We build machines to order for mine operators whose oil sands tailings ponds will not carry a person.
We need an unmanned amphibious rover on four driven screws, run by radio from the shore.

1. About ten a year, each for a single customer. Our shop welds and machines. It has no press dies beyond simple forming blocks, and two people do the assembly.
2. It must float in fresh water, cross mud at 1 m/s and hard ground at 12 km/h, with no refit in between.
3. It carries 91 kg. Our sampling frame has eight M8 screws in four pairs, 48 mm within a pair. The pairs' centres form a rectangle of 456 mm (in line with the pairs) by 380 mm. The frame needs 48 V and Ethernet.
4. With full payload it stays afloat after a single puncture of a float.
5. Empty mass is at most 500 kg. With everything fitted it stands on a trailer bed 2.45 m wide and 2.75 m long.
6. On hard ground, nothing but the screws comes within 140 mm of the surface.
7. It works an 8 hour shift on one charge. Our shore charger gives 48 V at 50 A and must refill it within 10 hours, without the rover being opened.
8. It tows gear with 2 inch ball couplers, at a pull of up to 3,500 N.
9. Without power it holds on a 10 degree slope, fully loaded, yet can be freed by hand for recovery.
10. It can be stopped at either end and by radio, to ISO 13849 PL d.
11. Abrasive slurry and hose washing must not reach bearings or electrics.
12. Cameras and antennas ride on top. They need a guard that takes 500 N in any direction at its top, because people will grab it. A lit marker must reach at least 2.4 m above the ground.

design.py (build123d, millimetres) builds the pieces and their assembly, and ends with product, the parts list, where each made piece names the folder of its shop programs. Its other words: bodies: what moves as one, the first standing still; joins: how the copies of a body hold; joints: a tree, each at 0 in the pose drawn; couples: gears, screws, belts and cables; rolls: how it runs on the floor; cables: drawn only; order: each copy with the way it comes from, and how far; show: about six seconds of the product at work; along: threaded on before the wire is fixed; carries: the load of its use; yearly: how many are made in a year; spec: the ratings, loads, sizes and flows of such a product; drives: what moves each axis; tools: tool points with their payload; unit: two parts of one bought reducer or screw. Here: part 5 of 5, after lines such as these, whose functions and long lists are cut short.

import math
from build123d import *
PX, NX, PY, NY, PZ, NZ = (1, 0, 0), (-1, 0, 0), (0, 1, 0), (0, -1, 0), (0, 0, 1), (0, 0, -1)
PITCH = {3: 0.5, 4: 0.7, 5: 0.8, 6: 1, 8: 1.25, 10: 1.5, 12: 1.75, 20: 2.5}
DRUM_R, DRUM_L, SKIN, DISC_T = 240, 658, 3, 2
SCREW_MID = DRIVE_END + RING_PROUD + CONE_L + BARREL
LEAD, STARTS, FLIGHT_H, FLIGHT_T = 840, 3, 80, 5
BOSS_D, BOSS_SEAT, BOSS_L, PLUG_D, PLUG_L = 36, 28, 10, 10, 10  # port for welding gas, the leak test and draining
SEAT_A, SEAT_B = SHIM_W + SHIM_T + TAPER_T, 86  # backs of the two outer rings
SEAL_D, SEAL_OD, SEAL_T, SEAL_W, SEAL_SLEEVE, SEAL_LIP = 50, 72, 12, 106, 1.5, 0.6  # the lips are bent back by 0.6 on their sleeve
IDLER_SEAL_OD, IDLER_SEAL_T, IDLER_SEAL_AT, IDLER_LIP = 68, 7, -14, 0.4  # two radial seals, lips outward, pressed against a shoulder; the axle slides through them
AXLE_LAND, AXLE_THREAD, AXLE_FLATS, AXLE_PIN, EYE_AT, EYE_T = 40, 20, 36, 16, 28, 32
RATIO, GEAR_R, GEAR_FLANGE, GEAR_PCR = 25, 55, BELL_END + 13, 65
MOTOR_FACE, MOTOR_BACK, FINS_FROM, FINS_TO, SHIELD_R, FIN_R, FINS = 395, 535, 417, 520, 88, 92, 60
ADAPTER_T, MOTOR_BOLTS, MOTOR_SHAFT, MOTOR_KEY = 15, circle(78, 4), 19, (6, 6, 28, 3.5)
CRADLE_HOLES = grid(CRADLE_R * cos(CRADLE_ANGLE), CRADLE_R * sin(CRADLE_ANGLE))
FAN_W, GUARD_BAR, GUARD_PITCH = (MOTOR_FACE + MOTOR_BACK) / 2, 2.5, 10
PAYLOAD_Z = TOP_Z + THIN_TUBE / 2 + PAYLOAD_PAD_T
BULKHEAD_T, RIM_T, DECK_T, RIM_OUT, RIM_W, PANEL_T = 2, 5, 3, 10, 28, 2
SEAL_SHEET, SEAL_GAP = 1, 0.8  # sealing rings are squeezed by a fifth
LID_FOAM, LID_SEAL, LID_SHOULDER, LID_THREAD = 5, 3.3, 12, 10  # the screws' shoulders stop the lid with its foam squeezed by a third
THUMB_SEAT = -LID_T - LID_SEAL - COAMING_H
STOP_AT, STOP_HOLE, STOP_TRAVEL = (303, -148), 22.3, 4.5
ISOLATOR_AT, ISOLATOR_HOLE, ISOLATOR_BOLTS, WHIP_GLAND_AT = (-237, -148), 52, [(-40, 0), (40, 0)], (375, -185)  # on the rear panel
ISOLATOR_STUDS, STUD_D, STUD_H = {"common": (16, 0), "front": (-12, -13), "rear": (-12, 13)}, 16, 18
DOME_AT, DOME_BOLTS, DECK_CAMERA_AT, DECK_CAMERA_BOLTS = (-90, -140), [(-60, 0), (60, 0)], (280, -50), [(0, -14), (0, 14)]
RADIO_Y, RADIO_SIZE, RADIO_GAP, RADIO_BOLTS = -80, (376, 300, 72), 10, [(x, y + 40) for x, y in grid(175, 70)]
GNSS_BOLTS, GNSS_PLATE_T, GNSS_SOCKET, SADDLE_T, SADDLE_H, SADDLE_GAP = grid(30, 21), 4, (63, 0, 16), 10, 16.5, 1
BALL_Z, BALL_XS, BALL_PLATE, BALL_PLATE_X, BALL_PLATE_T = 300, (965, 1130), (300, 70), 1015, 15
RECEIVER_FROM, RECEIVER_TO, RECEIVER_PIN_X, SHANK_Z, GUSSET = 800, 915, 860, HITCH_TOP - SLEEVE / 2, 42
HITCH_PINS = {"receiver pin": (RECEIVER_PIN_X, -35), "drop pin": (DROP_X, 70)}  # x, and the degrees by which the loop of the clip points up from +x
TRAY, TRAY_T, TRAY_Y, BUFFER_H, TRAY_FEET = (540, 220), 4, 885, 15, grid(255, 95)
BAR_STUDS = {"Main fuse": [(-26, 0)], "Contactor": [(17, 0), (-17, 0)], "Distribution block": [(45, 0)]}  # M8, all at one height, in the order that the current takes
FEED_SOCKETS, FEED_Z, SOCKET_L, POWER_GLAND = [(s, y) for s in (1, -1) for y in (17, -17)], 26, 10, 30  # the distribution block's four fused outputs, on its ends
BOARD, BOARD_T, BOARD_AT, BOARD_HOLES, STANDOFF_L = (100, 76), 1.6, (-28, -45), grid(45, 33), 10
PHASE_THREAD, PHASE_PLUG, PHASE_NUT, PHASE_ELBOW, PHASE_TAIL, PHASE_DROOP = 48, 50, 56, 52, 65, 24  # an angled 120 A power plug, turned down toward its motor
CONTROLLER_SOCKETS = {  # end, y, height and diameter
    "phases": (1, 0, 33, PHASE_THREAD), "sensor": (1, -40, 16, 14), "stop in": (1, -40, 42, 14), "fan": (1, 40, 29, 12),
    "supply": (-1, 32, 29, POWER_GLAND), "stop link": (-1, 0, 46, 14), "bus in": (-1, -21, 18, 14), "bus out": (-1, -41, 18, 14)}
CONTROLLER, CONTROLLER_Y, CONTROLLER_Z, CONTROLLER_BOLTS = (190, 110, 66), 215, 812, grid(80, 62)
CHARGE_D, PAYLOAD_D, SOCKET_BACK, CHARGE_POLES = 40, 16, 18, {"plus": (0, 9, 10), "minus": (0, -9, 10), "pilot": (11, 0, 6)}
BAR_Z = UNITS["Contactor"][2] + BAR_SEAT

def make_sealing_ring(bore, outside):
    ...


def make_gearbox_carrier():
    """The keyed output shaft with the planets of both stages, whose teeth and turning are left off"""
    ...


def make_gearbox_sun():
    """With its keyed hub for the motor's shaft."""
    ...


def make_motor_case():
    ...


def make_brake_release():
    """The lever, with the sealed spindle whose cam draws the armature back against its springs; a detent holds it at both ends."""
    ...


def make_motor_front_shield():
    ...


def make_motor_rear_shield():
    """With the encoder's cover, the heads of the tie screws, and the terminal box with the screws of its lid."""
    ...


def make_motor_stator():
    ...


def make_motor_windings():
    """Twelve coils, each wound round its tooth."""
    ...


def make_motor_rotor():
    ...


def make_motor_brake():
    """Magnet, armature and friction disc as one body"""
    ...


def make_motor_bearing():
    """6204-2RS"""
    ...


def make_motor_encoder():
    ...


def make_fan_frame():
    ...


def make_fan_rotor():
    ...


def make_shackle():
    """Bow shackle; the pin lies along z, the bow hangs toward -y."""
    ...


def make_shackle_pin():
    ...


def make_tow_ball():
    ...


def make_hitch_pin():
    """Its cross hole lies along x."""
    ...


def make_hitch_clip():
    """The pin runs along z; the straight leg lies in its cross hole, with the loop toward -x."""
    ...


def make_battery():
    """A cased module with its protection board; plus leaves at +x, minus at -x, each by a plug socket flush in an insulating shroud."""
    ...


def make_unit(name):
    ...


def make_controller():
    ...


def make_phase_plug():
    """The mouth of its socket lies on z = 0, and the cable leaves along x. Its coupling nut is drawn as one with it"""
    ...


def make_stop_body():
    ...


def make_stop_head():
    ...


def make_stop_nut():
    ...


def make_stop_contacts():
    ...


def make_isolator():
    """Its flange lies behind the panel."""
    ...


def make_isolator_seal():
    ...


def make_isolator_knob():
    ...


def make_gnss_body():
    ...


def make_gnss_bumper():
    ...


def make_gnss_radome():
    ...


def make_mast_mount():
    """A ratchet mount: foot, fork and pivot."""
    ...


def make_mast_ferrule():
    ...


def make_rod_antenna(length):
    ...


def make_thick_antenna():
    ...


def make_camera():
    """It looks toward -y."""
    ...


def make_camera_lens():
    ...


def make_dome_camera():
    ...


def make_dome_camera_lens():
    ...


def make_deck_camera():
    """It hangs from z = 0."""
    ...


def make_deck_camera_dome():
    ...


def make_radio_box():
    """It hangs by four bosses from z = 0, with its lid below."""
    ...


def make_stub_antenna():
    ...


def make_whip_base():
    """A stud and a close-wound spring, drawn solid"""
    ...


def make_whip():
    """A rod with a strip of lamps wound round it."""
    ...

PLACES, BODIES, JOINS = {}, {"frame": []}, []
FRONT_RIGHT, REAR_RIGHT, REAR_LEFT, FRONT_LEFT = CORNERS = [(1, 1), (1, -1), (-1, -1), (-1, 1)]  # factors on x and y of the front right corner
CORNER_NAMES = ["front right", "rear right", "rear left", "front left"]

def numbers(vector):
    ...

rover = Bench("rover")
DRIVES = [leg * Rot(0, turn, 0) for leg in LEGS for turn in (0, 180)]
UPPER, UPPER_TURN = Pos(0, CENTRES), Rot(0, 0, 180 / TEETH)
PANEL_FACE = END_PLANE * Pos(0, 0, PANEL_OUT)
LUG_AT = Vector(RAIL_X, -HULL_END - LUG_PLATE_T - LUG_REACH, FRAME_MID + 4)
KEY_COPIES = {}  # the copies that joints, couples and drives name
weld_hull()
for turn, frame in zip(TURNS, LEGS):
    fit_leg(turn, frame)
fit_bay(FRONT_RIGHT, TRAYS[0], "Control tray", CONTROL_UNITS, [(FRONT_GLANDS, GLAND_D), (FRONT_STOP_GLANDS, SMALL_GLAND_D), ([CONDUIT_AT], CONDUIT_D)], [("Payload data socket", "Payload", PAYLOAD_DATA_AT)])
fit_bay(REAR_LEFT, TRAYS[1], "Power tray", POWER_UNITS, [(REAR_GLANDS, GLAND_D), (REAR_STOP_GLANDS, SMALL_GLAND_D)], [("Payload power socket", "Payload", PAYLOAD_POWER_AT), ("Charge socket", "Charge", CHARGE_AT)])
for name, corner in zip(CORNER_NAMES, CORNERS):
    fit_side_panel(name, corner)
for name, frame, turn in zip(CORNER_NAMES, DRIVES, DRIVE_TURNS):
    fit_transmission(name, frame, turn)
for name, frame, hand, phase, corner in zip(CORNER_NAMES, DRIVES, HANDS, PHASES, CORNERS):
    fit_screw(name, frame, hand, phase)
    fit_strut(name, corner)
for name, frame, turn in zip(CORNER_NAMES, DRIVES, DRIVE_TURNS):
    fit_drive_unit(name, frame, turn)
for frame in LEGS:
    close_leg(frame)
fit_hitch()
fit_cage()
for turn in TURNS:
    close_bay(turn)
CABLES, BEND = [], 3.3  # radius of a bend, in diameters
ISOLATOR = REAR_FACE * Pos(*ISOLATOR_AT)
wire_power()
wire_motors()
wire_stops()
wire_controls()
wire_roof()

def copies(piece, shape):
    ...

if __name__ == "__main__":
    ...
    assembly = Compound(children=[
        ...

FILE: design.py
        *copies("Gearbox carrier", make_gearbox_carrier()),  # Gearbox carrier
        *copies("Gearbox sun", make_gearbox_sun()),  # Gearbox sun
        *copies("Motor stator", make_motor_stator()),  # Motor stator
        *copies("Motor rotor", make_motor_rotor()),  # Motor rotor
        *copies("Motor windings", make_motor_windings()),  # Motor windings
        *copies("Motor case", make_motor_case()),  # Motor case
        *copies("Motor front shield", make_motor_front_shield()),  # Motor front shield
        *copies("Motor rear shield", make_motor_rear_shield()),  # Motor rear shield
        *copies("Motor bearing", make_motor_bearing()),  # Motor bearing
        *copies("Motor brake", make_motor_brake()),  # Motor brake
        *copies("Brake release", make_brake_release()),  # Brake release
        *copies("Motor encoder", make_motor_encoder()),  # Motor encoder
        *copies("Fan frame", make_fan_frame()),  # Fan frame
        *copies("Fan rotor", make_fan_rotor()),  # Fan rotor
        *copies("Shackle", make_shackle()),  # Shackle
        *copies("Shackle pin", make_shackle_pin()),  # Shackle pin
        *copies("Tow ball", make_tow_ball()),  # Tow ball
        *copies("Hitch pin", make_hitch_pin()),  # Hitch pin
        *copies("Hitch clip", make_hitch_clip()),  # Hitch clip
        *copies("Axle clip", make_hitch_clip()),  # Axle clip
        *copies("Battery", make_battery()),  # Battery
        *copies("Motor controller", make_controller()),  # Motor controller
        *copies("Phase plug", make_phase_plug()),  # Phase plug
        *copies("Computer", make_unit("Computer")),  # Computer
        *copies("Network switch", make_unit("Network switch")),  # Network switch
        *copies("Autopilot", make_unit("Autopilot")),  # Autopilot
        *copies("Inertial unit", make_unit("Inertial unit")),  # Inertial unit
        *copies("Junction box", make_unit("Junction box")),  # Junction box
        *copies("Distribution block", make_unit("Distribution block")),  # Distribution block
        *copies("Main fuse", make_unit("Main fuse")),  # Main fuse
        *copies("Contactor", make_unit("Contactor")),  # Contactor
        *copies("Safety relay", make_unit("Safety relay")),  # Safety relay
        *copies("Converter", make_unit("Converter")),  # Converter
        *copies("Stop button body", make_stop_body()),  # Stop button body
        *copies("Stop button ring", make_sealing_ring(22, 29.5)),  # Stop button ring
        *copies("Stop button head", make_stop_head()),  # Stop button head
        *copies("Stop button nut", make_stop_nut()),  # Stop button nut
        *copies("Stop button contacts", make_stop_contacts()),  # Stop button contacts
        *copies("Isolator", make_isolator()),  # Isolator
        *copies("Isolator seal", make_isolator_seal()),  # Isolator seal
        *copies("Isolator knob", make_isolator_knob()),  # Isolator knob
        *copies("Satellite antenna body", make_gnss_body()),  # Satellite antenna body
        *copies("Satellite antenna bumper", make_gnss_bumper()),  # Satellite antenna bumper
        *copies("Satellite antenna radome", make_gnss_radome()),  # Satellite antenna radome
        *copies("Mast mount", make_mast_mount()),  # Mast mount
        *copies("Mast ferrule", make_mast_ferrule()),  # Mast ferrule
        *copies("Long antenna", make_rod_antenna(848)),  # Long antenna
        *copies("Short antenna", make_rod_antenna(305)),  # Short antenna
        *copies("Thick antenna", make_thick_antenna()),  # Thick antenna
        *copies("Camera", make_camera()),  # Camera
        *copies("Camera lens", make_camera_lens()),  # Camera lens
        *copies("Dome camera", make_dome_camera()),  # Dome camera
        *copies("Dome camera lens", make_dome_camera_lens()),  # Dome camera lens
        *copies("Deck camera", make_deck_camera()),  # Deck camera
        *copies("Deck camera dome", make_deck_camera_dome()),  # Deck camera dome
        *copies("Radio box", make_radio_box()),  # Radio box
        *copies("Stub antenna", make_stub_antenna()),  # Stub antenna
        *copies("Whip base", make_whip_base()),  # Whip base
        *copies("Whip", make_whip()),  # Whip
    ])


def made(folder, material, finish, **words):
    return {"folder": folder, "material": material, "finish": finish, **words}


def bought(name, material=None, finish=None, grams=None, **words):
    return {k: v for k, v in {"bought": name, "material": material, "finish": finish, "grams": grams, **words}.items() if v}


def thread(male, d, pitch, z0, z1, spot=(0, 0)):
    return {"male": male, "d": d, "pitch": pitch, "from": [*spot, z0], "to": [*spot, z1]}


def tapped(d, spots, z0, z1):
    return [thread(False, d, PITCH[d], z0, z1, spot) for spot in spots]


def socket_threads(d, nose_pitch):
    return [thread(True, d, 1.5, 0, -12), thread(True, d - 4, nose_pitch, 6, 18)]


def bar_threads(name):
    return [thread(True, 8, PITCH[8], BAR_Z, BAR_Z + STUD_H, spot) for spot in BAR_STUDS[name]]


def hinge(name, point, axis=PY, **words):
    return {"name": name, "type": "hinge", "on": "frame", "moves": name, "at": numbers(point), "axis": list(axis), **words}


def stop_button(name, turn):
    face = Plane(Rot(0, 0, turn) * PANEL_FACE * Pos(*STOP_AT))
    return {"name": name, "type": "slide", "on": "frame", "moves": name, "at": numbers(face.origin), "axis": numbers(-face.z_dir), "range": [0, STOP_TRAVEL],
            "holds_by": [f"Stop button {part}-{1 + turn // 180}" for part in ("head", "body")]}


MOTOR = "sealed brushless motor 48 V 2.6 kW, 8.4 N m at 3000 rpm, 20 N m peak, with encoder, thermistor and a spring-applied brake of 9 N m with a detented hand release"
GEARBOX = "planetary gearbox, size 120, two stages, 25:1, 230 N m, 368 N m peak, keyed shaft 32 x 58"
DRIVE_SEAL = f"cassette seal {SEAL_D} x {SEAL_OD} x {SEAL_T} for mud, four greased nitrile lips on a hardened sleeve of its own"
ISOLATOR_SWITCH = "isolator switch for two batteries, 48 V 500 A, detented, IP66"
PEAK, TOW = 335, 3500  # N m at a screw; N at the hitch when the flights slip
ROLL = 2 * math.pi * (DRUM_R + FLIGHT_H)

product = {
    "name": "Four-screw amphibious tailings",
    "yearly": 10,
    "pieces": {
        "Drum": made("drum", "aluminium 5052-H32", "aluminium"),
        "Drum bulkhead": made("drum_bulkhead", "aluminium 5052-H32", "aluminium"),
        "Drum divider": made("drum_divider", "aluminium 5052-H32", "aluminium"),
        "Cone": made("cone", "aluminium 5052-H32", "aluminium"),
        "Right flight": made("right_flight", "aluminium 5052-H32", "aluminium"),
        "Left flight": made("left_flight", "aluminium 5052-H32", "aluminium"),
        "Right flight tip": made("right_flight_tip", "aluminium 5052-H32", "aluminium"),
        "Left flight tip": made("left_flight_tip", "aluminium 5052-H32", "aluminium"),
        "Leg cover": made("leg_cover", "aluminium 5052-H32", "aluminium"),
        "Sump cover": made("sump_cover", "aluminium 5052-H32", "aluminium"),
        "Skid": made("skid", "aluminium 5052-H32", "aluminium"),
        "Roof plate": made("roof_plate", "aluminium 5052-H32", "aluminium"),
        "Antenna plate": made("antenna_plate", "aluminium 5052-H32", "aluminium"),
        "Battery strap": made("battery_strap", "aluminium 5052-H32", "black paint"),
        "Control tray": made("control_tray", "aluminium 5052-H32", "aluminium"),
        "Power tray": made("power_tray", "aluminium 5052-H32", "aluminium"),
        "Heat spreader": made("heat_spreader", "aluminium 5052-H32", "aluminium"),
        "Test boss": made("test_boss", "aluminium 6061-T6", "aluminium"),
        "Drive ring": made("drive_ring", "aluminium 6061-T6", "aluminium"),
        "Idler ring": made("idler_ring", "aluminium 6061-T6", "aluminium"),
        "Drive plate": made("drive_plate", "aluminium 6061-T6", "aluminium"),
        "Idler hub": made("idler_hub", "aluminium 6061-T6", "aluminium"),
        "Seal guard": made("seal_guard", "aluminium 6061-T6", "aluminium"),
        "Cartridge": made("cartridge", "aluminium 6061-T6", "aluminium"),
        "Bell": made("bell", "aluminium 6061-T6", "aluminium"),
        "Jack block": made("jack_block", "aluminium 6061-T6", "aluminium"),
        "Leg side": made("leg_side", "aluminium 6061-T6", "aluminium"),
        "Mirrored leg side": made("mirrored_leg_side", "aluminium 6061-T6", "aluminium"),
        "Leg outer wall": made("leg_outer_wall", "aluminium 6061-T6", "aluminium"),
        "Leg inner wall": made("leg_inner_wall", "aluminium 6061-T6", "aluminium"),
        "Leg cap": made("leg_cap", "aluminium 6061-T6", "aluminium"),
        "Sump frame": made("sump_frame", "aluminium 6061-T6", "aluminium"),
        "Leg pad": made("leg_pad", "aluminium 6061-T6", "aluminium"),
        "Strut arm": made("strut_arm", "aluminium 6061-T6", "aluminium"),
        "Strut stay": made("strut_stay", "aluminium 6061-T6", "aluminium"),
        "Strut eye": made("strut_eye", "aluminium 6061-T6", "aluminium"),
        "Strut web": made("strut_web", "aluminium 6061-T6", "aluminium"),
        "Corner angle": made("corner_angle", "aluminium 6061-T6", "aluminium"),
        "Stay sole": made("stay_sole", "aluminium 6061-T6", "aluminium"),
        "Lug plate": made("lug_plate", "aluminium 6061-T6", "aluminium"),
        "Tow lug": made("tow_lug", "aluminium 6061-T6", "aluminium"),
        "Saddle": made("saddle", "aluminium 6061-T6", "aluminium"),
        "Beam sleeve": made("beam_sleeve", "aluminium 6061-T6", "aluminium"),
        "Hitch doubler": made("hitch_doubler", "aluminium 6061-T6", "aluminium"),
        "Hitch beam": made("hitch_beam", "aluminium 6061-T6", "aluminium"),
        "Hitch flange": made("hitch_flange", "aluminium 6061-T6", "aluminium"),
        "Lower rail": made("lower_rail", "aluminium 6061-T6", "black paint"),
        "End beam": made("end_beam", "aluminium 6061-T6", "black paint"),
        "Cross beam": made("cross_beam", "aluminium 6061-T6", "black paint"),
        "Top rail": made("top_rail", "aluminium 6061-T6", "black paint"),
        "Right corner tube": made("right_corner_tube", "aluminium 6061-T6", "black paint"),
        "Left corner tube": made("left_corner_tube", "aluminium 6061-T6", "black paint"),
        "End tube": made("end_tube", "aluminium 6061-T6", "black paint"),
        "Cross tube": made("cross_tube", "aluminium 6061-T6", "black paint"),
        "Bay tube": made("bay_tube", "aluminium 6061-T6", "black paint"),
        "Payload rail": made("payload_rail", "aluminium 6061-T6", "black paint"),
        "Payload pad": made("payload_pad", "aluminium 6061-T6", "black paint"),
        "Rail cap": made("rail_cap", "aluminium 6061-T6", "black paint"),
        "Nut plate": made("nut_plate", "aluminium 6061-T6", "aluminium"),
        "Leg mount": made("leg_mount", "aluminium 6061-T6", "black paint"),
        "Post": made("post", "aluminium 6061-T6", "black paint"),
        "Cage pad": made("cage_pad", "aluminium 6061-T6", "black paint"),
        "Whip tab": made("whip_tab", "aluminium 6061-T6", "black paint"),
        "Corner cheek": made("corner_cheek", "aluminium 6061-T6", "black paint"),
        "Outer clamp": made("outer_clamp", "aluminium 6061-T6", "black paint"),
        "Inner clamp": made("inner_clamp", "aluminium 6061-T6", "black paint"),
        "Hoop": made("hoop", "aluminium 6061-T6", "black paint"),
        "Knee bar": made("knee_bar", "aluminium 6061-T6", "black paint"),
        "Roof bar": made("roof_bar", "aluminium 6061-T6", "black paint"),
        "Right knee brace": made("right_knee_brace", "aluminium 6061-T6", "black paint"),
        "Left knee brace": made("left_knee_brace", "aluminium 6061-T6", "black paint"),
        "Right roof brace": made("right_roof_brace", "aluminium 6061-T6", "black paint"),
        "Left roof brace": made("left_roof_brace", "aluminium 6061-T6", "black paint"),
        "Cage foot": made("cage_foot", "aluminium 6061-T6", "black paint"),
        "Roof tab": made("roof_tab", "aluminium 6061-T6", "black paint"),
        "Bay floor": made("bay_floor", "aluminium 5052-H32", "black paint"),
        "Battery pan": made("battery_pan", "aluminium 5052-H32", "black paint"),
        "Front bulkhead": made("front_bulkhead", "aluminium 5052-H32", "black paint"),
        "Rear bulkhead": made("rear_bulkhead", "aluminium 5052-H32", "black paint"),
        "End rim": made("end_rim", "aluminium 5052-H32", "black paint"),
        "Side rim": made("side_rim", "aluminium 5052-H32", "black paint"),
        "Deck rim": made("deck_rim", "aluminium 5052-H32", "black paint"),
        "Coaming": made("coaming", "aluminium 5052-H32", "black paint"),
        "Front panel": made("front_panel", "aluminium 5052-H32", "black paint"),
        "Rear panel": made("rear_panel", "aluminium 5052-H32", "black paint"),
        "Side panel": made("side_panel", "aluminium 5052-H32", "black paint"),
        "End panel rib": made("end_panel_rib", "aluminium 5052-H32", "black paint"),
        "Side panel rib": made("side_panel_rib", "aluminium 5052-H32", "black paint"),
        "Lid": made("lid", "aluminium 5052-H32", "black paint"),
        "Lid rib": made("lid_rib", "aluminium 5052-H32", "black paint"),
        "Lid cross rib": made("lid_cross_rib", "aluminium 5052-H32", "black paint"),
        "Hitch plate": made("hitch_plate", "mild steel S235", "black paint"),
        "Hitch receiver": made("hitch_receiver", "mild steel S235", "black paint"),
        "Hitch shank": made("hitch_shank", "mild steel S235", "black paint"),
        "Hitch sleeve": made("hitch_sleeve", "mild steel S235", "black paint"),
        "Hitch gusset": made("hitch_gusset", "mild steel S235", "black paint"),
        "Hitch post": made("hitch_post", "mild steel S235", "black paint"),
        "Ball plate": made("ball_plate", "mild steel S235", "black paint"),
        "Axle": made("axle", "stainless steel 420", "stainless steel"),
        "Axle shim": made("axle_shim", "stainless steel 304", "stainless steel"),
        "Drive shaft": made("drive_shaft", "stainless steel 304", "stainless steel"),
        "Jack shaft": made("jack_shaft", "alloy steel 42CrMo4", "steel"),
        "Coupling": made("coupling", "alloy steel 42CrMo4", "blackened steel"),
        "End washer": made("end_washer", "alloy steel 42CrMo4", "blackened steel"),
        "Fan cradle": made("fan_cradle", "PA12", "white plastic"),
        "Fan cowl": made("fan_cowl", "PA12", "white plastic"),
        "Cover gasket": made("cover_gasket", "rubber NBR", "black rubber"),
        "Sump gasket": made("sump_gasket", "rubber NBR", "black rubber"),
        "Cable cleat": made("cable_cleat", "PA12", "black plastic"),
        "End gasket": made("end_gasket", "foam", "black rubber"),
        "Side gasket": made("side_gasket", "foam", "black rubber"),
        "Strap pad": made("strap_pad", "foam", "black rubber"),
        "Lid gasket": made("lid_gasket", "foam", "black rubber"),
        "Bus bar": made("bus_bar", "copper", "tin"),
        "Safety board": made("safety_board", "FR4", "green"),
        "Cap screw M4x8": bought("ISO4762 M4x8", "stainless steel 304", "stainless steel"),
        "Cap screw M4x10": bought("ISO4762 M4x10", "stainless steel 304", "stainless steel"),
        "Cap screw M5x10": bought("ISO4762 M5x10", "stainless steel 304", "stainless steel"),
        "Cap screw M5x12": bought("ISO4762 M5x12", "stainless steel 304", "stainless steel"),
        "Cap screw M5x45": bought("ISO4762 M5x45", "stainless steel 304", "stainless steel"),
        "Cap screw M6x10": bought("ISO4762 M6x10", "stainless steel 304", "stainless steel"),
        "Cap screw M6x12": bought("ISO4762 M6x12", "stainless steel 304", "stainless steel"),
        "Cap screw M6x16": bought("ISO4762 M6x16", "stainless steel 304", "stainless steel"),
        "Cap screw M6x20": bought("ISO4762 M6x20", "stainless steel 304", "stainless steel"),
        "Cap screw M8x25": bought("ISO4762 M8x25", "stainless steel 304", "stainless steel"),
        "Cap screw M8x30": bought("ISO4762 M8x30", "stainless steel 304", "stainless steel"),
        "Cap screw M8x100": bought("ISO4762 M8x100", "stainless steel 304", "stainless steel"),
        "Cap screw M10x30": bought("ISO4762 M10x30", "stainless steel 304", "stainless steel"),
        "Hex bolt M8x30": bought("ISO4017 M8x30", "stainless steel 304", "stainless steel"),
        "Hex bolt M8x40": bought("ISO4017 M8x40", "stainless steel 304", "stainless steel"),
        "Hex bolt M10x25": bought("ISO4017 M10x25", "stainless steel 304", "stainless steel"),
        "Hex bolt M10x35": bought("ISO4017 M10x35", "stainless steel 304", "stainless steel"),
        "Hex bolt M12x25": bought("ISO4017 M12x25", "stainless steel 304", "stainless steel"),
        "Button screw M5x10": bought("ISO7380 M5x10", "stainless steel 304", "stainless steel"),
        "Button screw M5x12": bought("ISO7380 M5x12", "stainless steel 304", "stainless steel"),
        "Button screw M5x16": bought("ISO7380 M5x16", "stainless steel 304", "stainless steel"),
        "Button screw M6x12": bought("ISO7380 M6x12", "stainless steel 304", "stainless steel"),
        "Button screw M8x20": bought("ISO7380 M8x20", "stainless steel 304", "stainless steel"),
        "Button screw M8x25": bought("ISO7380 M8x25", "stainless steel 304", "stainless steel"),
        "Button screw M8x30": bought("ISO7380 M8x30", "stainless steel 304", "stainless steel"),
        "Pan screw M3x6": bought("ISO7045 M3x6", "stainless steel 304", "stainless steel"),
        "Tapping screw 4.2x38": bought("TAPPING 4.2x38", "stainless steel 304", "stainless steel"),
        "Jam nut M8": bought("ISO4035 M8", "stainless steel 304", "stainless steel"),
        "Nut M8": bought("ISO4032 M8", "stainless steel 304", "stainless steel"),
        "Lock nut M10": bought("ISO7040 M10", "stainless steel 304", "stainless steel"),
        "Lock nut M20": bought("ISO7040 M20", "stainless steel 304", "stainless steel"),
        "Washer M8": bought("ISO7089 M8", "stainless steel 304", "stainless steel"),
        "Washer M16": bought("ISO7089 M16", "stainless steel 304", "stainless steel"),
        "Washer M20": bought("ISO7089 M20", "stainless steel 304", "stainless steel"),
        "Panel spacer": bought("aluminium round spacer M5 x 3.2, plain, outside 10", "aluminium", "aluminium", 0.5),
        "Dowel 8x20": bought("ISO2338 8x20", "stainless steel 304", "stainless steel"),
        "Clinch nut M6": bought("closed-end self-clinching nut M6", "stainless steel 304", "stainless steel", 4, threads=[thread(False, 6, 1, -0.9, 10)]),
        "Sealing washer M6": bought("sealing washer M6, stainless with a bonded nitrile lip", "stainless steel 304", "stainless steel", 0.4),
        "Hub O-ring": bought("ORING 155x3", "rubber NBR", "black rubber"),
        "Housing O-ring": bought("ORING 111x3", "rubber NBR", "black rubber"),
        "Bell O-ring": bought("ORING 122x3", "rubber NBR", "black rubber"),
        "Thumb screw M6": bought("knurled shoulder screw M6 x 10, shoulder 12 x 16, head 24 x 5 with hexagon socket 5", "stainless steel 303", "stainless steel", 32, threads=[thread(True, 6, 1, THUMB_SEAT, THUMB_SEAT - LID_THREAD)]),
        "Standoff M3x10": bought("hexagon standoff M3 x 10, male-female", "brass", "brass", 2, threads=[thread(True, 3, 0.5, 0, -6), thread(False, 3, 0.5, STANDOFF_L, 3)]),
        "Screw plug M10": bought("screw plug M10 with thread sealant, hexagon socket 5", "stainless steel 304", "stainless steel", 5, threads=[thread(True, 10, 1.5, 0, -PLUG_L)]),
        "Breather": bought("membrane breather M10, IP68", "stainless steel 304", "stainless steel", 16, threads=[thread(True, 10, 1.5, 0, -PLUG_L)]),
        "Grease nipple": bought("grease nipple M6, DIN 71412 A, straight, stainless", "stainless steel 304", "stainless steel", 3, threads=[thread(True, 6, 1, 0, -5.5)]),
        "Angled grease nipple": bought("grease nipple M6, DIN 71412 C, 90 degrees, stainless", "stainless steel 304", "stainless steel", 8, threads=[thread(True, 6, 1, 0, -5.5)]),
        "Coupling key": bought("parallel key DIN6885 A 10 x 8 x 50, steel C45", "steel C45", "steel", 30),
        "Shim ring": bought("shim ring DIN 988 40 x 50 x 2", "steel", "steel", 11),
        "Circlip": bought("bore circlip DIN 472 62 x 2, groove 65 x 2.15", "spring steel", "blackened steel", 12, flexible=True),
        "Rubber buffer": bought("rubber buffer 25 x 15, M6 female at both ends", "rubber NR on steel plates", "black rubber", 18, threads=[thread(False, 6, 1, 0, 7), thread(False, 6, 1, BUFFER_H, BUFFER_H - 7)]),
        "Gland M16": bought("cable gland M16 x 1.5 with strain relief, cable 4 to 8 mm, IP68", "pa6", "black plastic", 10, threads=[thread(True, 16, 1.5, 0, -10)]),
        "Gland ring M16": bought("cable gland M16 x 1.5 with strain relief, cable 4 to 8 mm, IP68", "rubber NBR", "black rubber"),
        "Gland nut M16": bought("cable gland M16 x 1.5 with strain relief, cable 4 to 8 mm, IP68", "pa6", "black plastic", 2, threads=[thread(False, 16, 1.5, -2, -8)]),
        "Gland M25": bought("cable gland M25 x 1.5 with strain relief, cable 9 to 17 mm, IP68", "pa6", "black plastic", 16, threads=[thread(True, 25, 1.5, 0, -10)]),
        "Gland ring M25": bought("cable gland M25 x 1.5 with strain relief, cable 9 to 17 mm, IP68", "rubber NBR", "black rubber"),
        "Gland nut M25": bought("cable gland M25 x 1.5 with strain relief, cable 9 to 17 mm, IP68", "pa6", "black plastic", 3, threads=[thread(False, 25, 1.5, -2, -8)]),
        "Gland M40": bought("conduit gland M40 x 1.5 for 30 mm, IP68", "pa6", "black plastic", 55, threads=[thread(True, 40, 1.5, 0, -10)]),
        "Gland ring M40": bought("conduit gland M40 x 1.5 for 30 mm, IP68", "rubber NBR", "black rubber"),
        "Gland nut M40": bought("conduit gland M40 x 1.5 for 30 mm, IP68", "pa6", "black plastic", 11, threads=[thread(False, 40, 1.5, -2, -8)]),
        "Charge socket": bought("panel socket M40, two touch-proof poles 60 V 75 A and two pilot pins, IP67", "pa6", "black plastic", 120, threads=socket_threads(CHARGE_D, 1.5)),
        "Charge socket ring": bought("flat sealing ring 40 x 45 x 1", "rubber NBR", "black rubber"),
        "Charge socket nut": bought("lock nut M40 x 1.5", "pa6", "black plastic", 11, threads=[thread(False, 40, 1.5, -2, -8)]),
        "Charge socket cap": bought("sealing cap M36 x 1.5 for a socket, IP67", "pa6", "black plastic", 10, threads=[thread(False, 36, 1.5, 8, 18)]),
        "Payload power socket": bought("circular connector M12 L, 4 pins, panel, front mount, 63 V, 16 A, IP67", "brass", "nickel", 28, threads=socket_threads(PAYLOAD_D, 1)),
        "Payload data socket": bought("circular connector M12 X, 8 pins, panel, front mount, Ethernet, IP67", "brass", "nickel", 28, threads=socket_threads(PAYLOAD_D, 1)),
        "Payload socket ring": bought("flat sealing ring 16 x 21 x 1", "rubber NBR", "black rubber"),
        "Payload socket nut": bought("lock nut M16 x 1.5", "pa6", "black plastic", 2, threads=[thread(False, 16, 1.5, -2, -8)]),
        "Payload socket cap": bought("sealing cap M12 x 1 for a socket, IP67", "pa6", "black plastic", 2, threads=[thread(False, 12, 1, 8, 18)]),
        "Taper bearing cup": bought("taper roller bearing 32008, 40 x 68 x 19", "bearing steel 100Cr6", "ground steel", 89),
        "Taper bearing cone": bought("taper roller bearing 32008, 40 x 68 x 19", "bearing steel 100Cr6", "ground steel", 181),
        "Idler bearing outer ring": bought("self-aligning ball bearing 2206-2RS, 30 x 62 x 20", "bearing steel 100Cr6", "ground steel", 125),
        "Idler bearing inner ring": bought("self-aligning ball bearing 2206-2RS, 30 x 62 x 20", "bearing steel 100Cr6", "ground steel", 135),
        "Drive seal": bought(DRIVE_SEAL, "rubber NBR", "black rubber", 55),
        "Drive seal sleeve": bought(DRIVE_SEAL, "stainless steel 420, hardened", "ground steel", 38),
        "Idler seal": bought(f"rotary shaft seal {AXLE_LAND} x {IDLER_SEAL_OD} x {IDLER_SEAL_T}, type A, nbr, stainless spring", "rubber NBR", "black rubber", 26),
        "Sprocket": bought("sprocket 12B-2, 15 teeth, hexagon bore 32", "steel C45", "steel", 1190),
        "Chain": bought("roller chain 12B-2, duplex, 64 pitches", "steel", "grey steel", 2820),
        "Gearbox case": bought(GEARBOX, "aluminium with a steel ring gear", "aluminium", 3600),
        "Gearbox carrier": bought(GEARBOX, "steel", "steel", 2300),
        "Gearbox sun": bought(GEARBOX, "steel", "steel", 500),
        "Motor stator": bought(MOTOR, "laminated silicon steel", "steel", 3000),
        "Motor rotor": bought(MOTOR, "steel with neodymium magnets", "nickel", 2100),
        "Motor windings": bought(MOTOR, "copper, potted", "copper", 1500),
        "Motor case": bought(MOTOR, "aluminium", "black paint", 1000),
        "Motor front shield": bought(MOTOR, "aluminium", "aluminium", 750, threads=tapped(8, MOTOR_BOLTS, MOTOR_FACE, MOTOR_FACE + 18) + tapped(5, CRADLE_HOLES, MOTOR_FACE, MOTOR_FACE + 12)),
        "Motor rear shield": bought(MOTOR, "aluminium", "aluminium", 800, threads=tapped(5, CRADLE_HOLES, MOTOR_BACK, MOTOR_BACK - 12)),
        "Motor bearing": bought(MOTOR, "bearing steel 100Cr6", "ground steel", 105),
        "Motor brake": bought(MOTOR, "steel with a copper coil", "blackened steel", 1000),
        "Brake release": bought(MOTOR, "stainless steel 304", "stainless steel", 55),
        "Motor encoder": bought(MOTOR, "FR4", "green", 8),
        "Fan frame": bought("axial fan 140 x 140 x 25, 12 V 4 W, IP68", "pbt, glass-filled", "black plastic", 116),
        "Fan rotor": bought("axial fan 140 x 140 x 25, 12 V 4 W, IP68", "pbt, glass-filled", "dark grey plastic", 80),
        "Shackle": bought("bow shackle 1/2 inch, 2 t, screw pin", "forged steel", "zinc steel", 260, threads=[thread(False, 16, 2, -10.5, -23.5)]),
        "Shackle pin": bought("bow shackle 1/2 inch, 2 t, screw pin", "forged steel", "red paint", 100, threads=[thread(True, 16, 2, -9, -25)]),
        "Tow ball": bought("tow ball 2 inch, shank M20", "steel", "chrome", 850, threads=[thread(True, 20, 2.5, -6, -BALL_PLATE_T - 28)]),
        "Hitch pin": bought("clevis pin ISO2341 B 16 x 75, 4 mm cross hole, zinc-plated", "free-cutting steel", "zinc steel", 134),
        "Hitch clip": bought("R-clip 3.2 mm, for 12 to 16 mm pin, DIN11024, zinc-plated", "spring steel", "zinc steel", 9, flexible=True),
        "Axle clip": bought("R-clip 3.2 mm, for 12 to 16 mm pin, DIN11024, stainless", "stainless spring steel 301", "stainless steel", 9, flexible=True),
        "Battery": bought("hard-cased lithium polymer battery module 48 V 95 Ah, 4.55 kWh, with protection board for 250 A, 250 A fuse, thermistor, CAN and touch-proof plug sockets", "cells in an aluminium case", "dark grey paint", 26500),
        "Motor controller": bought("brushless motor controller 48 V, 120 A, 200 A peak, CAN, encoder and thermistor inputs, two-channel safe torque off, brake output with a supply of its own, 12 V fan output, IP67", "aluminium, potted", "grey paint", 1500,
                                   threads=[{**thread(True, PHASE_THREAD, 1.5, 0, 0), "from": [CONTROLLER[0] / 2, *CONTROLLER_SOCKETS["phases"][1:3]], "to": [CONTROLLER[0] / 2 + SOCKET_L, *CONTROLLER_SOCKETS["phases"][1:3]]}]),
        "Phase plug": bought("angled power plug, keyed, shell M48, three 5.7 mm poles of 120 A, 16 mm2, IP67", "aluminium", "nickel", 320, threads=[thread(False, PHASE_THREAD, 1.5, 2 - SOCKET_L, 0)]),
        "Computer": bought("fanless computer 12 V 25 W", "aluminium", "dark grey paint", 850),
        "Network switch": bought("Ethernet switch, 3 ports, 12 V 3 W", "aluminium", "blue paint", 160),
        "Autopilot": bought("autopilot with two CAN buses and Ethernet, 12 V 3 W", "aluminium", "orange paint", 95),
        "Inertial unit": bought("inertial unit for dual-antenna RTK, 12 V 2 W", "aluminium", "red paint", 90),
        "Junction box": bought("junction box 12 V with four 7.5 A blade fuses and signal feed-throughs", "pa6", "black plastic", 260),
        "Distribution block": bought("distribution block 48 V 500 A with four 125 A fuses on studs behind M25 entries, a 15 A fuse, return bar and battery monitor shunt", "copper in pbt", "black plastic", 950, threads=bar_threads("Distribution block")),
        "Main fuse": bought("fuse 58 V 500 A in its holder, with taps fused at 63 A, 10 A and 5 A", "pbt", "black plastic", 280, threads=bar_threads("Main fuse")),
        "Contactor": bought("sealed contactor 48 V 500 A with precharge and mirror contact, coil 12 V 6 W with its suppressor", "pbt", "dark grey plastic", 430, threads=bar_threads("Contactor")),
        "Safety relay": bought("two-channel safety relay 12 V 3 W, ISO 13849 PL d, with cross-fault and contactor monitoring, reset input and six force-guided contacts 60 V DC 5 A", "pa6", "yellow plastic", 320),
        "Converter": bought("DC converter 48 V to 12 V, 20 A, fused input", "aluminium", "aluminium", 380),
        "Stop button body": bought("sealed emergency stop button 22 mm, mushroom head 40, latching, 2 NC, IP67", "pa6", "black plastic", 14, threads=[thread(True, 22, 1.5, -13, -0.5)]),
        "Stop button ring": bought("sealed emergency stop button 22 mm, mushroom head 40, latching, 2 NC, IP67", "rubber NBR", "black rubber"),
        "Stop button head": bought("sealed emergency stop button 22 mm, mushroom head 40, latching, 2 NC, IP67", "pa6", "red plastic", 14),
        "Stop button nut": bought("sealed emergency stop button 22 mm, mushroom head 40, latching, 2 NC, IP67", "pa6", "grey plastic", 4, threads=[thread(False, 22, 1.5, -8, -2)]),
        "Stop button contacts": bought("sealed emergency stop button 22 mm, mushroom head 40, latching, 2 NC, IP67", "pa6", "grey plastic", 28),
        "Isolator": bought(ISOLATOR_SWITCH, "pa6", "black plastic", 290, threads=tapped(5, ISOLATOR_BOLTS, -PANEL_T - SEAL_GAP, -12)),
        "Isolator seal": bought(ISOLATOR_SWITCH, "rubber NBR", "black rubber"),
        "Isolator knob": bought(ISOLATOR_SWITCH, "pa6", "red plastic", 25),
        "Satellite antenna body": bought("RTK satellite antenna with receiver, 5/8-11 UNC socket and four M5 inserts", "pc", "#f2b400 plastic", 520, threads=tapped(5, GNSS_BOLTS, 0, 12)),
        "Satellite antenna bumper": bought("RTK satellite antenna with receiver, 5/8-11 UNC socket and four M5 inserts", "pc", "dark grey plastic", 60),
        "Satellite antenna radome": bought("RTK satellite antenna with receiver, 5/8-11 UNC socket and four M5 inserts", "pc", "white plastic", 90),
        "Mast mount": bought("ratchet mount for antennas", "stainless steel 304", "stainless steel", 130),
        "Mast ferrule": bought("ratchet mount for antennas", "stainless steel 304", "stainless steel", 110, threads=[thread(False, 12, 1.75, 62, 46)]),
        "Long antenna": bought("glass-fibre antenna 900 MHz, 8 dBi", "glass fibre", "white plastic", 260, threads=[thread(True, 12, 1.75, 62, 48)]),
        "Short antenna": bought("glass-fibre antenna 2.4 GHz, 6 dBi", "glass fibre", "white plastic", 110, threads=[thread(True, 12, 1.75, 62, 48)]),
        "Thick antenna": bought("Wi-Fi and cellular antenna, flange mount", "asa", "white plastic", 210),
        "Camera": bought("network camera, wide angle, PoE 3 W, IP67", "aluminium", "white paint", 110),
        "Camera lens": bought("network camera, wide angle, PoE 3 W, IP67", "glass", "black plastic", 20),
        "Dome camera": bought("pan and tilt dome camera, PoE 8 W, IP67", "aluminium and pc", "white plastic", 550),
        "Dome camera lens": bought("pan and tilt dome camera, PoE 8 W, IP67", "glass", "black plastic", 20),
        "Deck camera": bought("pendant dome camera, PoE 4 W, IP67", "aluminium", "white paint", 280, threads=tapped(5, DECK_CAMERA_BOLTS, 0, -12)),
        "Deck camera dome": bought("pendant dome camera, PoE 4 W, IP67", "pc", "black plastic", 25),
        "Radio box": bought("radio unit 900 MHz, 2.4 GHz and Wi-Fi with two-channel stop receiver and camera hub, 12 V 45 W, IP67", "pc case with boards", "light grey plastic", 2600, threads=tapped(6, RADIO_BOLTS, 0, -14)),
        "Stub antenna": bought("radio unit 900 MHz, 2.4 GHz and Wi-Fi with two-channel stop receiver and camera hub, 12 V 45 W, IP67", "tpe", "black plastic", 8),
        "Whip base": bought("lit marker whip 1.8 m on a spring base, 12 V 6 W", "stainless steel 304", "stainless steel", 420, threads=[thread(True, 12, 1.75, 0, -14)]),
        "Whip": bought("lit marker whip 1.8 m on a spring base, 12 V 6 W", "glass fibre", "#f2b400 plastic", 380),
    },
    "bodies": BODIES,
    # Keys are pressed into P9 keyways. The seals hold by their rubber coats, whose oversize is not drawn
    # Screws and plugs in tapped holes, the thumb and jack screws apart, and the gearboxes' flanges are set in anaerobic sealant, which locks them and closes the holes that go through into legs and bays; it is not drawn
    "joins": JOINS,

    "joints": [joint for name, frame, (sx, sy) in zip(CORNER_NAMES, DRIVES, CORNERS) for joint in (
        hinge(f"{name} screw", (frame * Pos(0, 0, SCREW_MID)).position),
        hinge(f"{name} output", (frame * UPPER * Pos(0, 0, SEAT_B)).position),
        hinge(f"{name} rotor", (frame * UPPER * Pos(0, 0, FAN_W)).position),
        hinge(f"{name} shackle", (sx * LUG_AT.X, sy * LUG_AT.Y, LUG_AT.Z), PX, slack=True))] + [
        *(hinge(name, (x, 0, SHANK_Z), slack=True) for name, (x, _) in HITCH_PINS.items()),
        *(hinge(f"{name} release", place.position, numbers(Plane(place).z_dir), range=[0, 90], holds_by=KEY_COPIES[name]["release"]) for name, place in zip(CORNER_NAMES, PLACES["Brake release"])),
        stop_button("front stop", 0), stop_button("rear stop", 180),
        hinge("isolator", ISOLATOR.position, numbers(Plane(ISOLATOR).z_dir), range=[0, 90], holds_by=["Isolator knob-1", "Isolator-1"])],
    "couples": [couple for name in CORNER_NAMES for couple in (
        {"follows": f"{name} output", "drive": f"{name} screw", "between": KEY_COPIES[name]["sprockets"][::-1], "belt": KEY_COPIES[name]["chain"]},
        {"follows": f"{name} rotor", "drive": f"{name} output", "ratio": RATIO, "between": KEY_COPIES[name]["gearbox"], "unit": True})],
    # 8.4 N m at the motor, and 15 at the controller's current limit, which spares the gearbox; 25:1, 90% through gearbox and chain. 120 rpm rolls it at 14.5 km/h.
    "drives": [{"joint": f"{name} screw", "by": KEY_COPIES[name]["motor"], "rated": 189, "peak": PEAK, "speed": 720, "brake": True} for name in CORNER_NAMES],
    # This is its gait on hard ground. In mud and water the two screws of a side turn against each other and it moves along y, 840 a turn less slip
    "rolls": {"along": list(PX), "wheels": [[f"{name} screw", *KEY_COPIES[name]["flights"]] for name in CORNER_NAMES]},
    "tools": [{"on": KEY_COPIES["payload"][0], "at": [0, 0, PAYLOAD_Z], "payload_kg": 91}],
    "carries": [{"on": KEY_COPIES["payload"], "newtons": 893}],
    # The power path is sized for the peak torque at full speed, for as long as it lasts: 94 A rms a phase, 107 A a feed, 214 A a battery, 428 A in all. Its cables are insulated for 125 C.
    # 48 V, 500 A: two batteries, each behind its own protection and 250 A fuse (50 mm2) -> isolator (120 mm2) -> main fuse -> bus bar -> contactor with precharge -> bus bar -> distribution block -> four controllers (125 A fuse, twin 16 mm2 each).
    # Charging, 50 A from a charger on shore: charge socket (10 mm2) -> 63 A tap of the main fuse -> isolator -> both batteries at once; back through the block's shunt. The plug's pilot tells the safety board, which stops the drives.
    # Payload: 48 V from the block's 15 A fuse, behind the contactor, at the rear bulkhead's socket; Ethernet from the computer at the front bulkhead's.
    # 12 V, 7.5 A: converter, on the 10 A tap ahead of the contactor so that telemetry stays on -> safety board (10 A fuse) -> harness -> junction box -> computer, switch, autopilot (and inertial unit), conduit to the radio box.
    # Motors: three phases of 16 mm2 from the 120 A plug on their controller; encoder, thermistor and brake coil in the sensor lead; the fan on its 12 V output. In a long pull the thermistor turns the torque down.
    # Stops: the safety relay's two channels run in screened leads of their own through both contacts of the rear button, and by the stop line and the junction box through both of the front button and of the radio's receiver, which also resets it.
    # Its contacts break the contactor's coil (0.5 A), both torque-off channels of the controllers, and the brakes' only supply (48 V 2 A from the 5 A tap), so the brakes close whatever the motors feed back; their hand releases need no power. It does not reset on a welded contactor.
    # The safety board's transistors switch the whip lamp (0.5 A) and the relay's supply, which drops when the autopilot's heartbeat stops. Each of its five leads has a plug that fits no other header.
    # The lamp has a resettable fuse and a series resistor of its own, and the pilot a resistor, so that no short outside the bay opens the relay's fuse.
    # Controllers, battery monitor and the batteries' own boards: the autopilot's two CAN buses. Cameras and antennas: ports of the radio box.
    "cables": CABLES,
    "order": rover.steps,
    "show": [
        {"move": {"roll": round(ROLL)}, "seconds": 2.5},
        {"move": {"roll": -round(ROLL / 4)}, "seconds": 2.5},
        {"move": {"roll": 0, "front stop": STOP_TRAVEL}, "seconds": 1},
    ],
    "spec": {"size": [2195, 2362, None], "grams": 458000,
             "volts": 48, "watts": 1100, "run_hours": 8,  # the mean draw; the motors take 11.5 kW at their rated torque, 20.5 at the peak
             "loads": [{"on": "Tow ball-2", "newtons": TOW, "way": list(PX)}]},
}
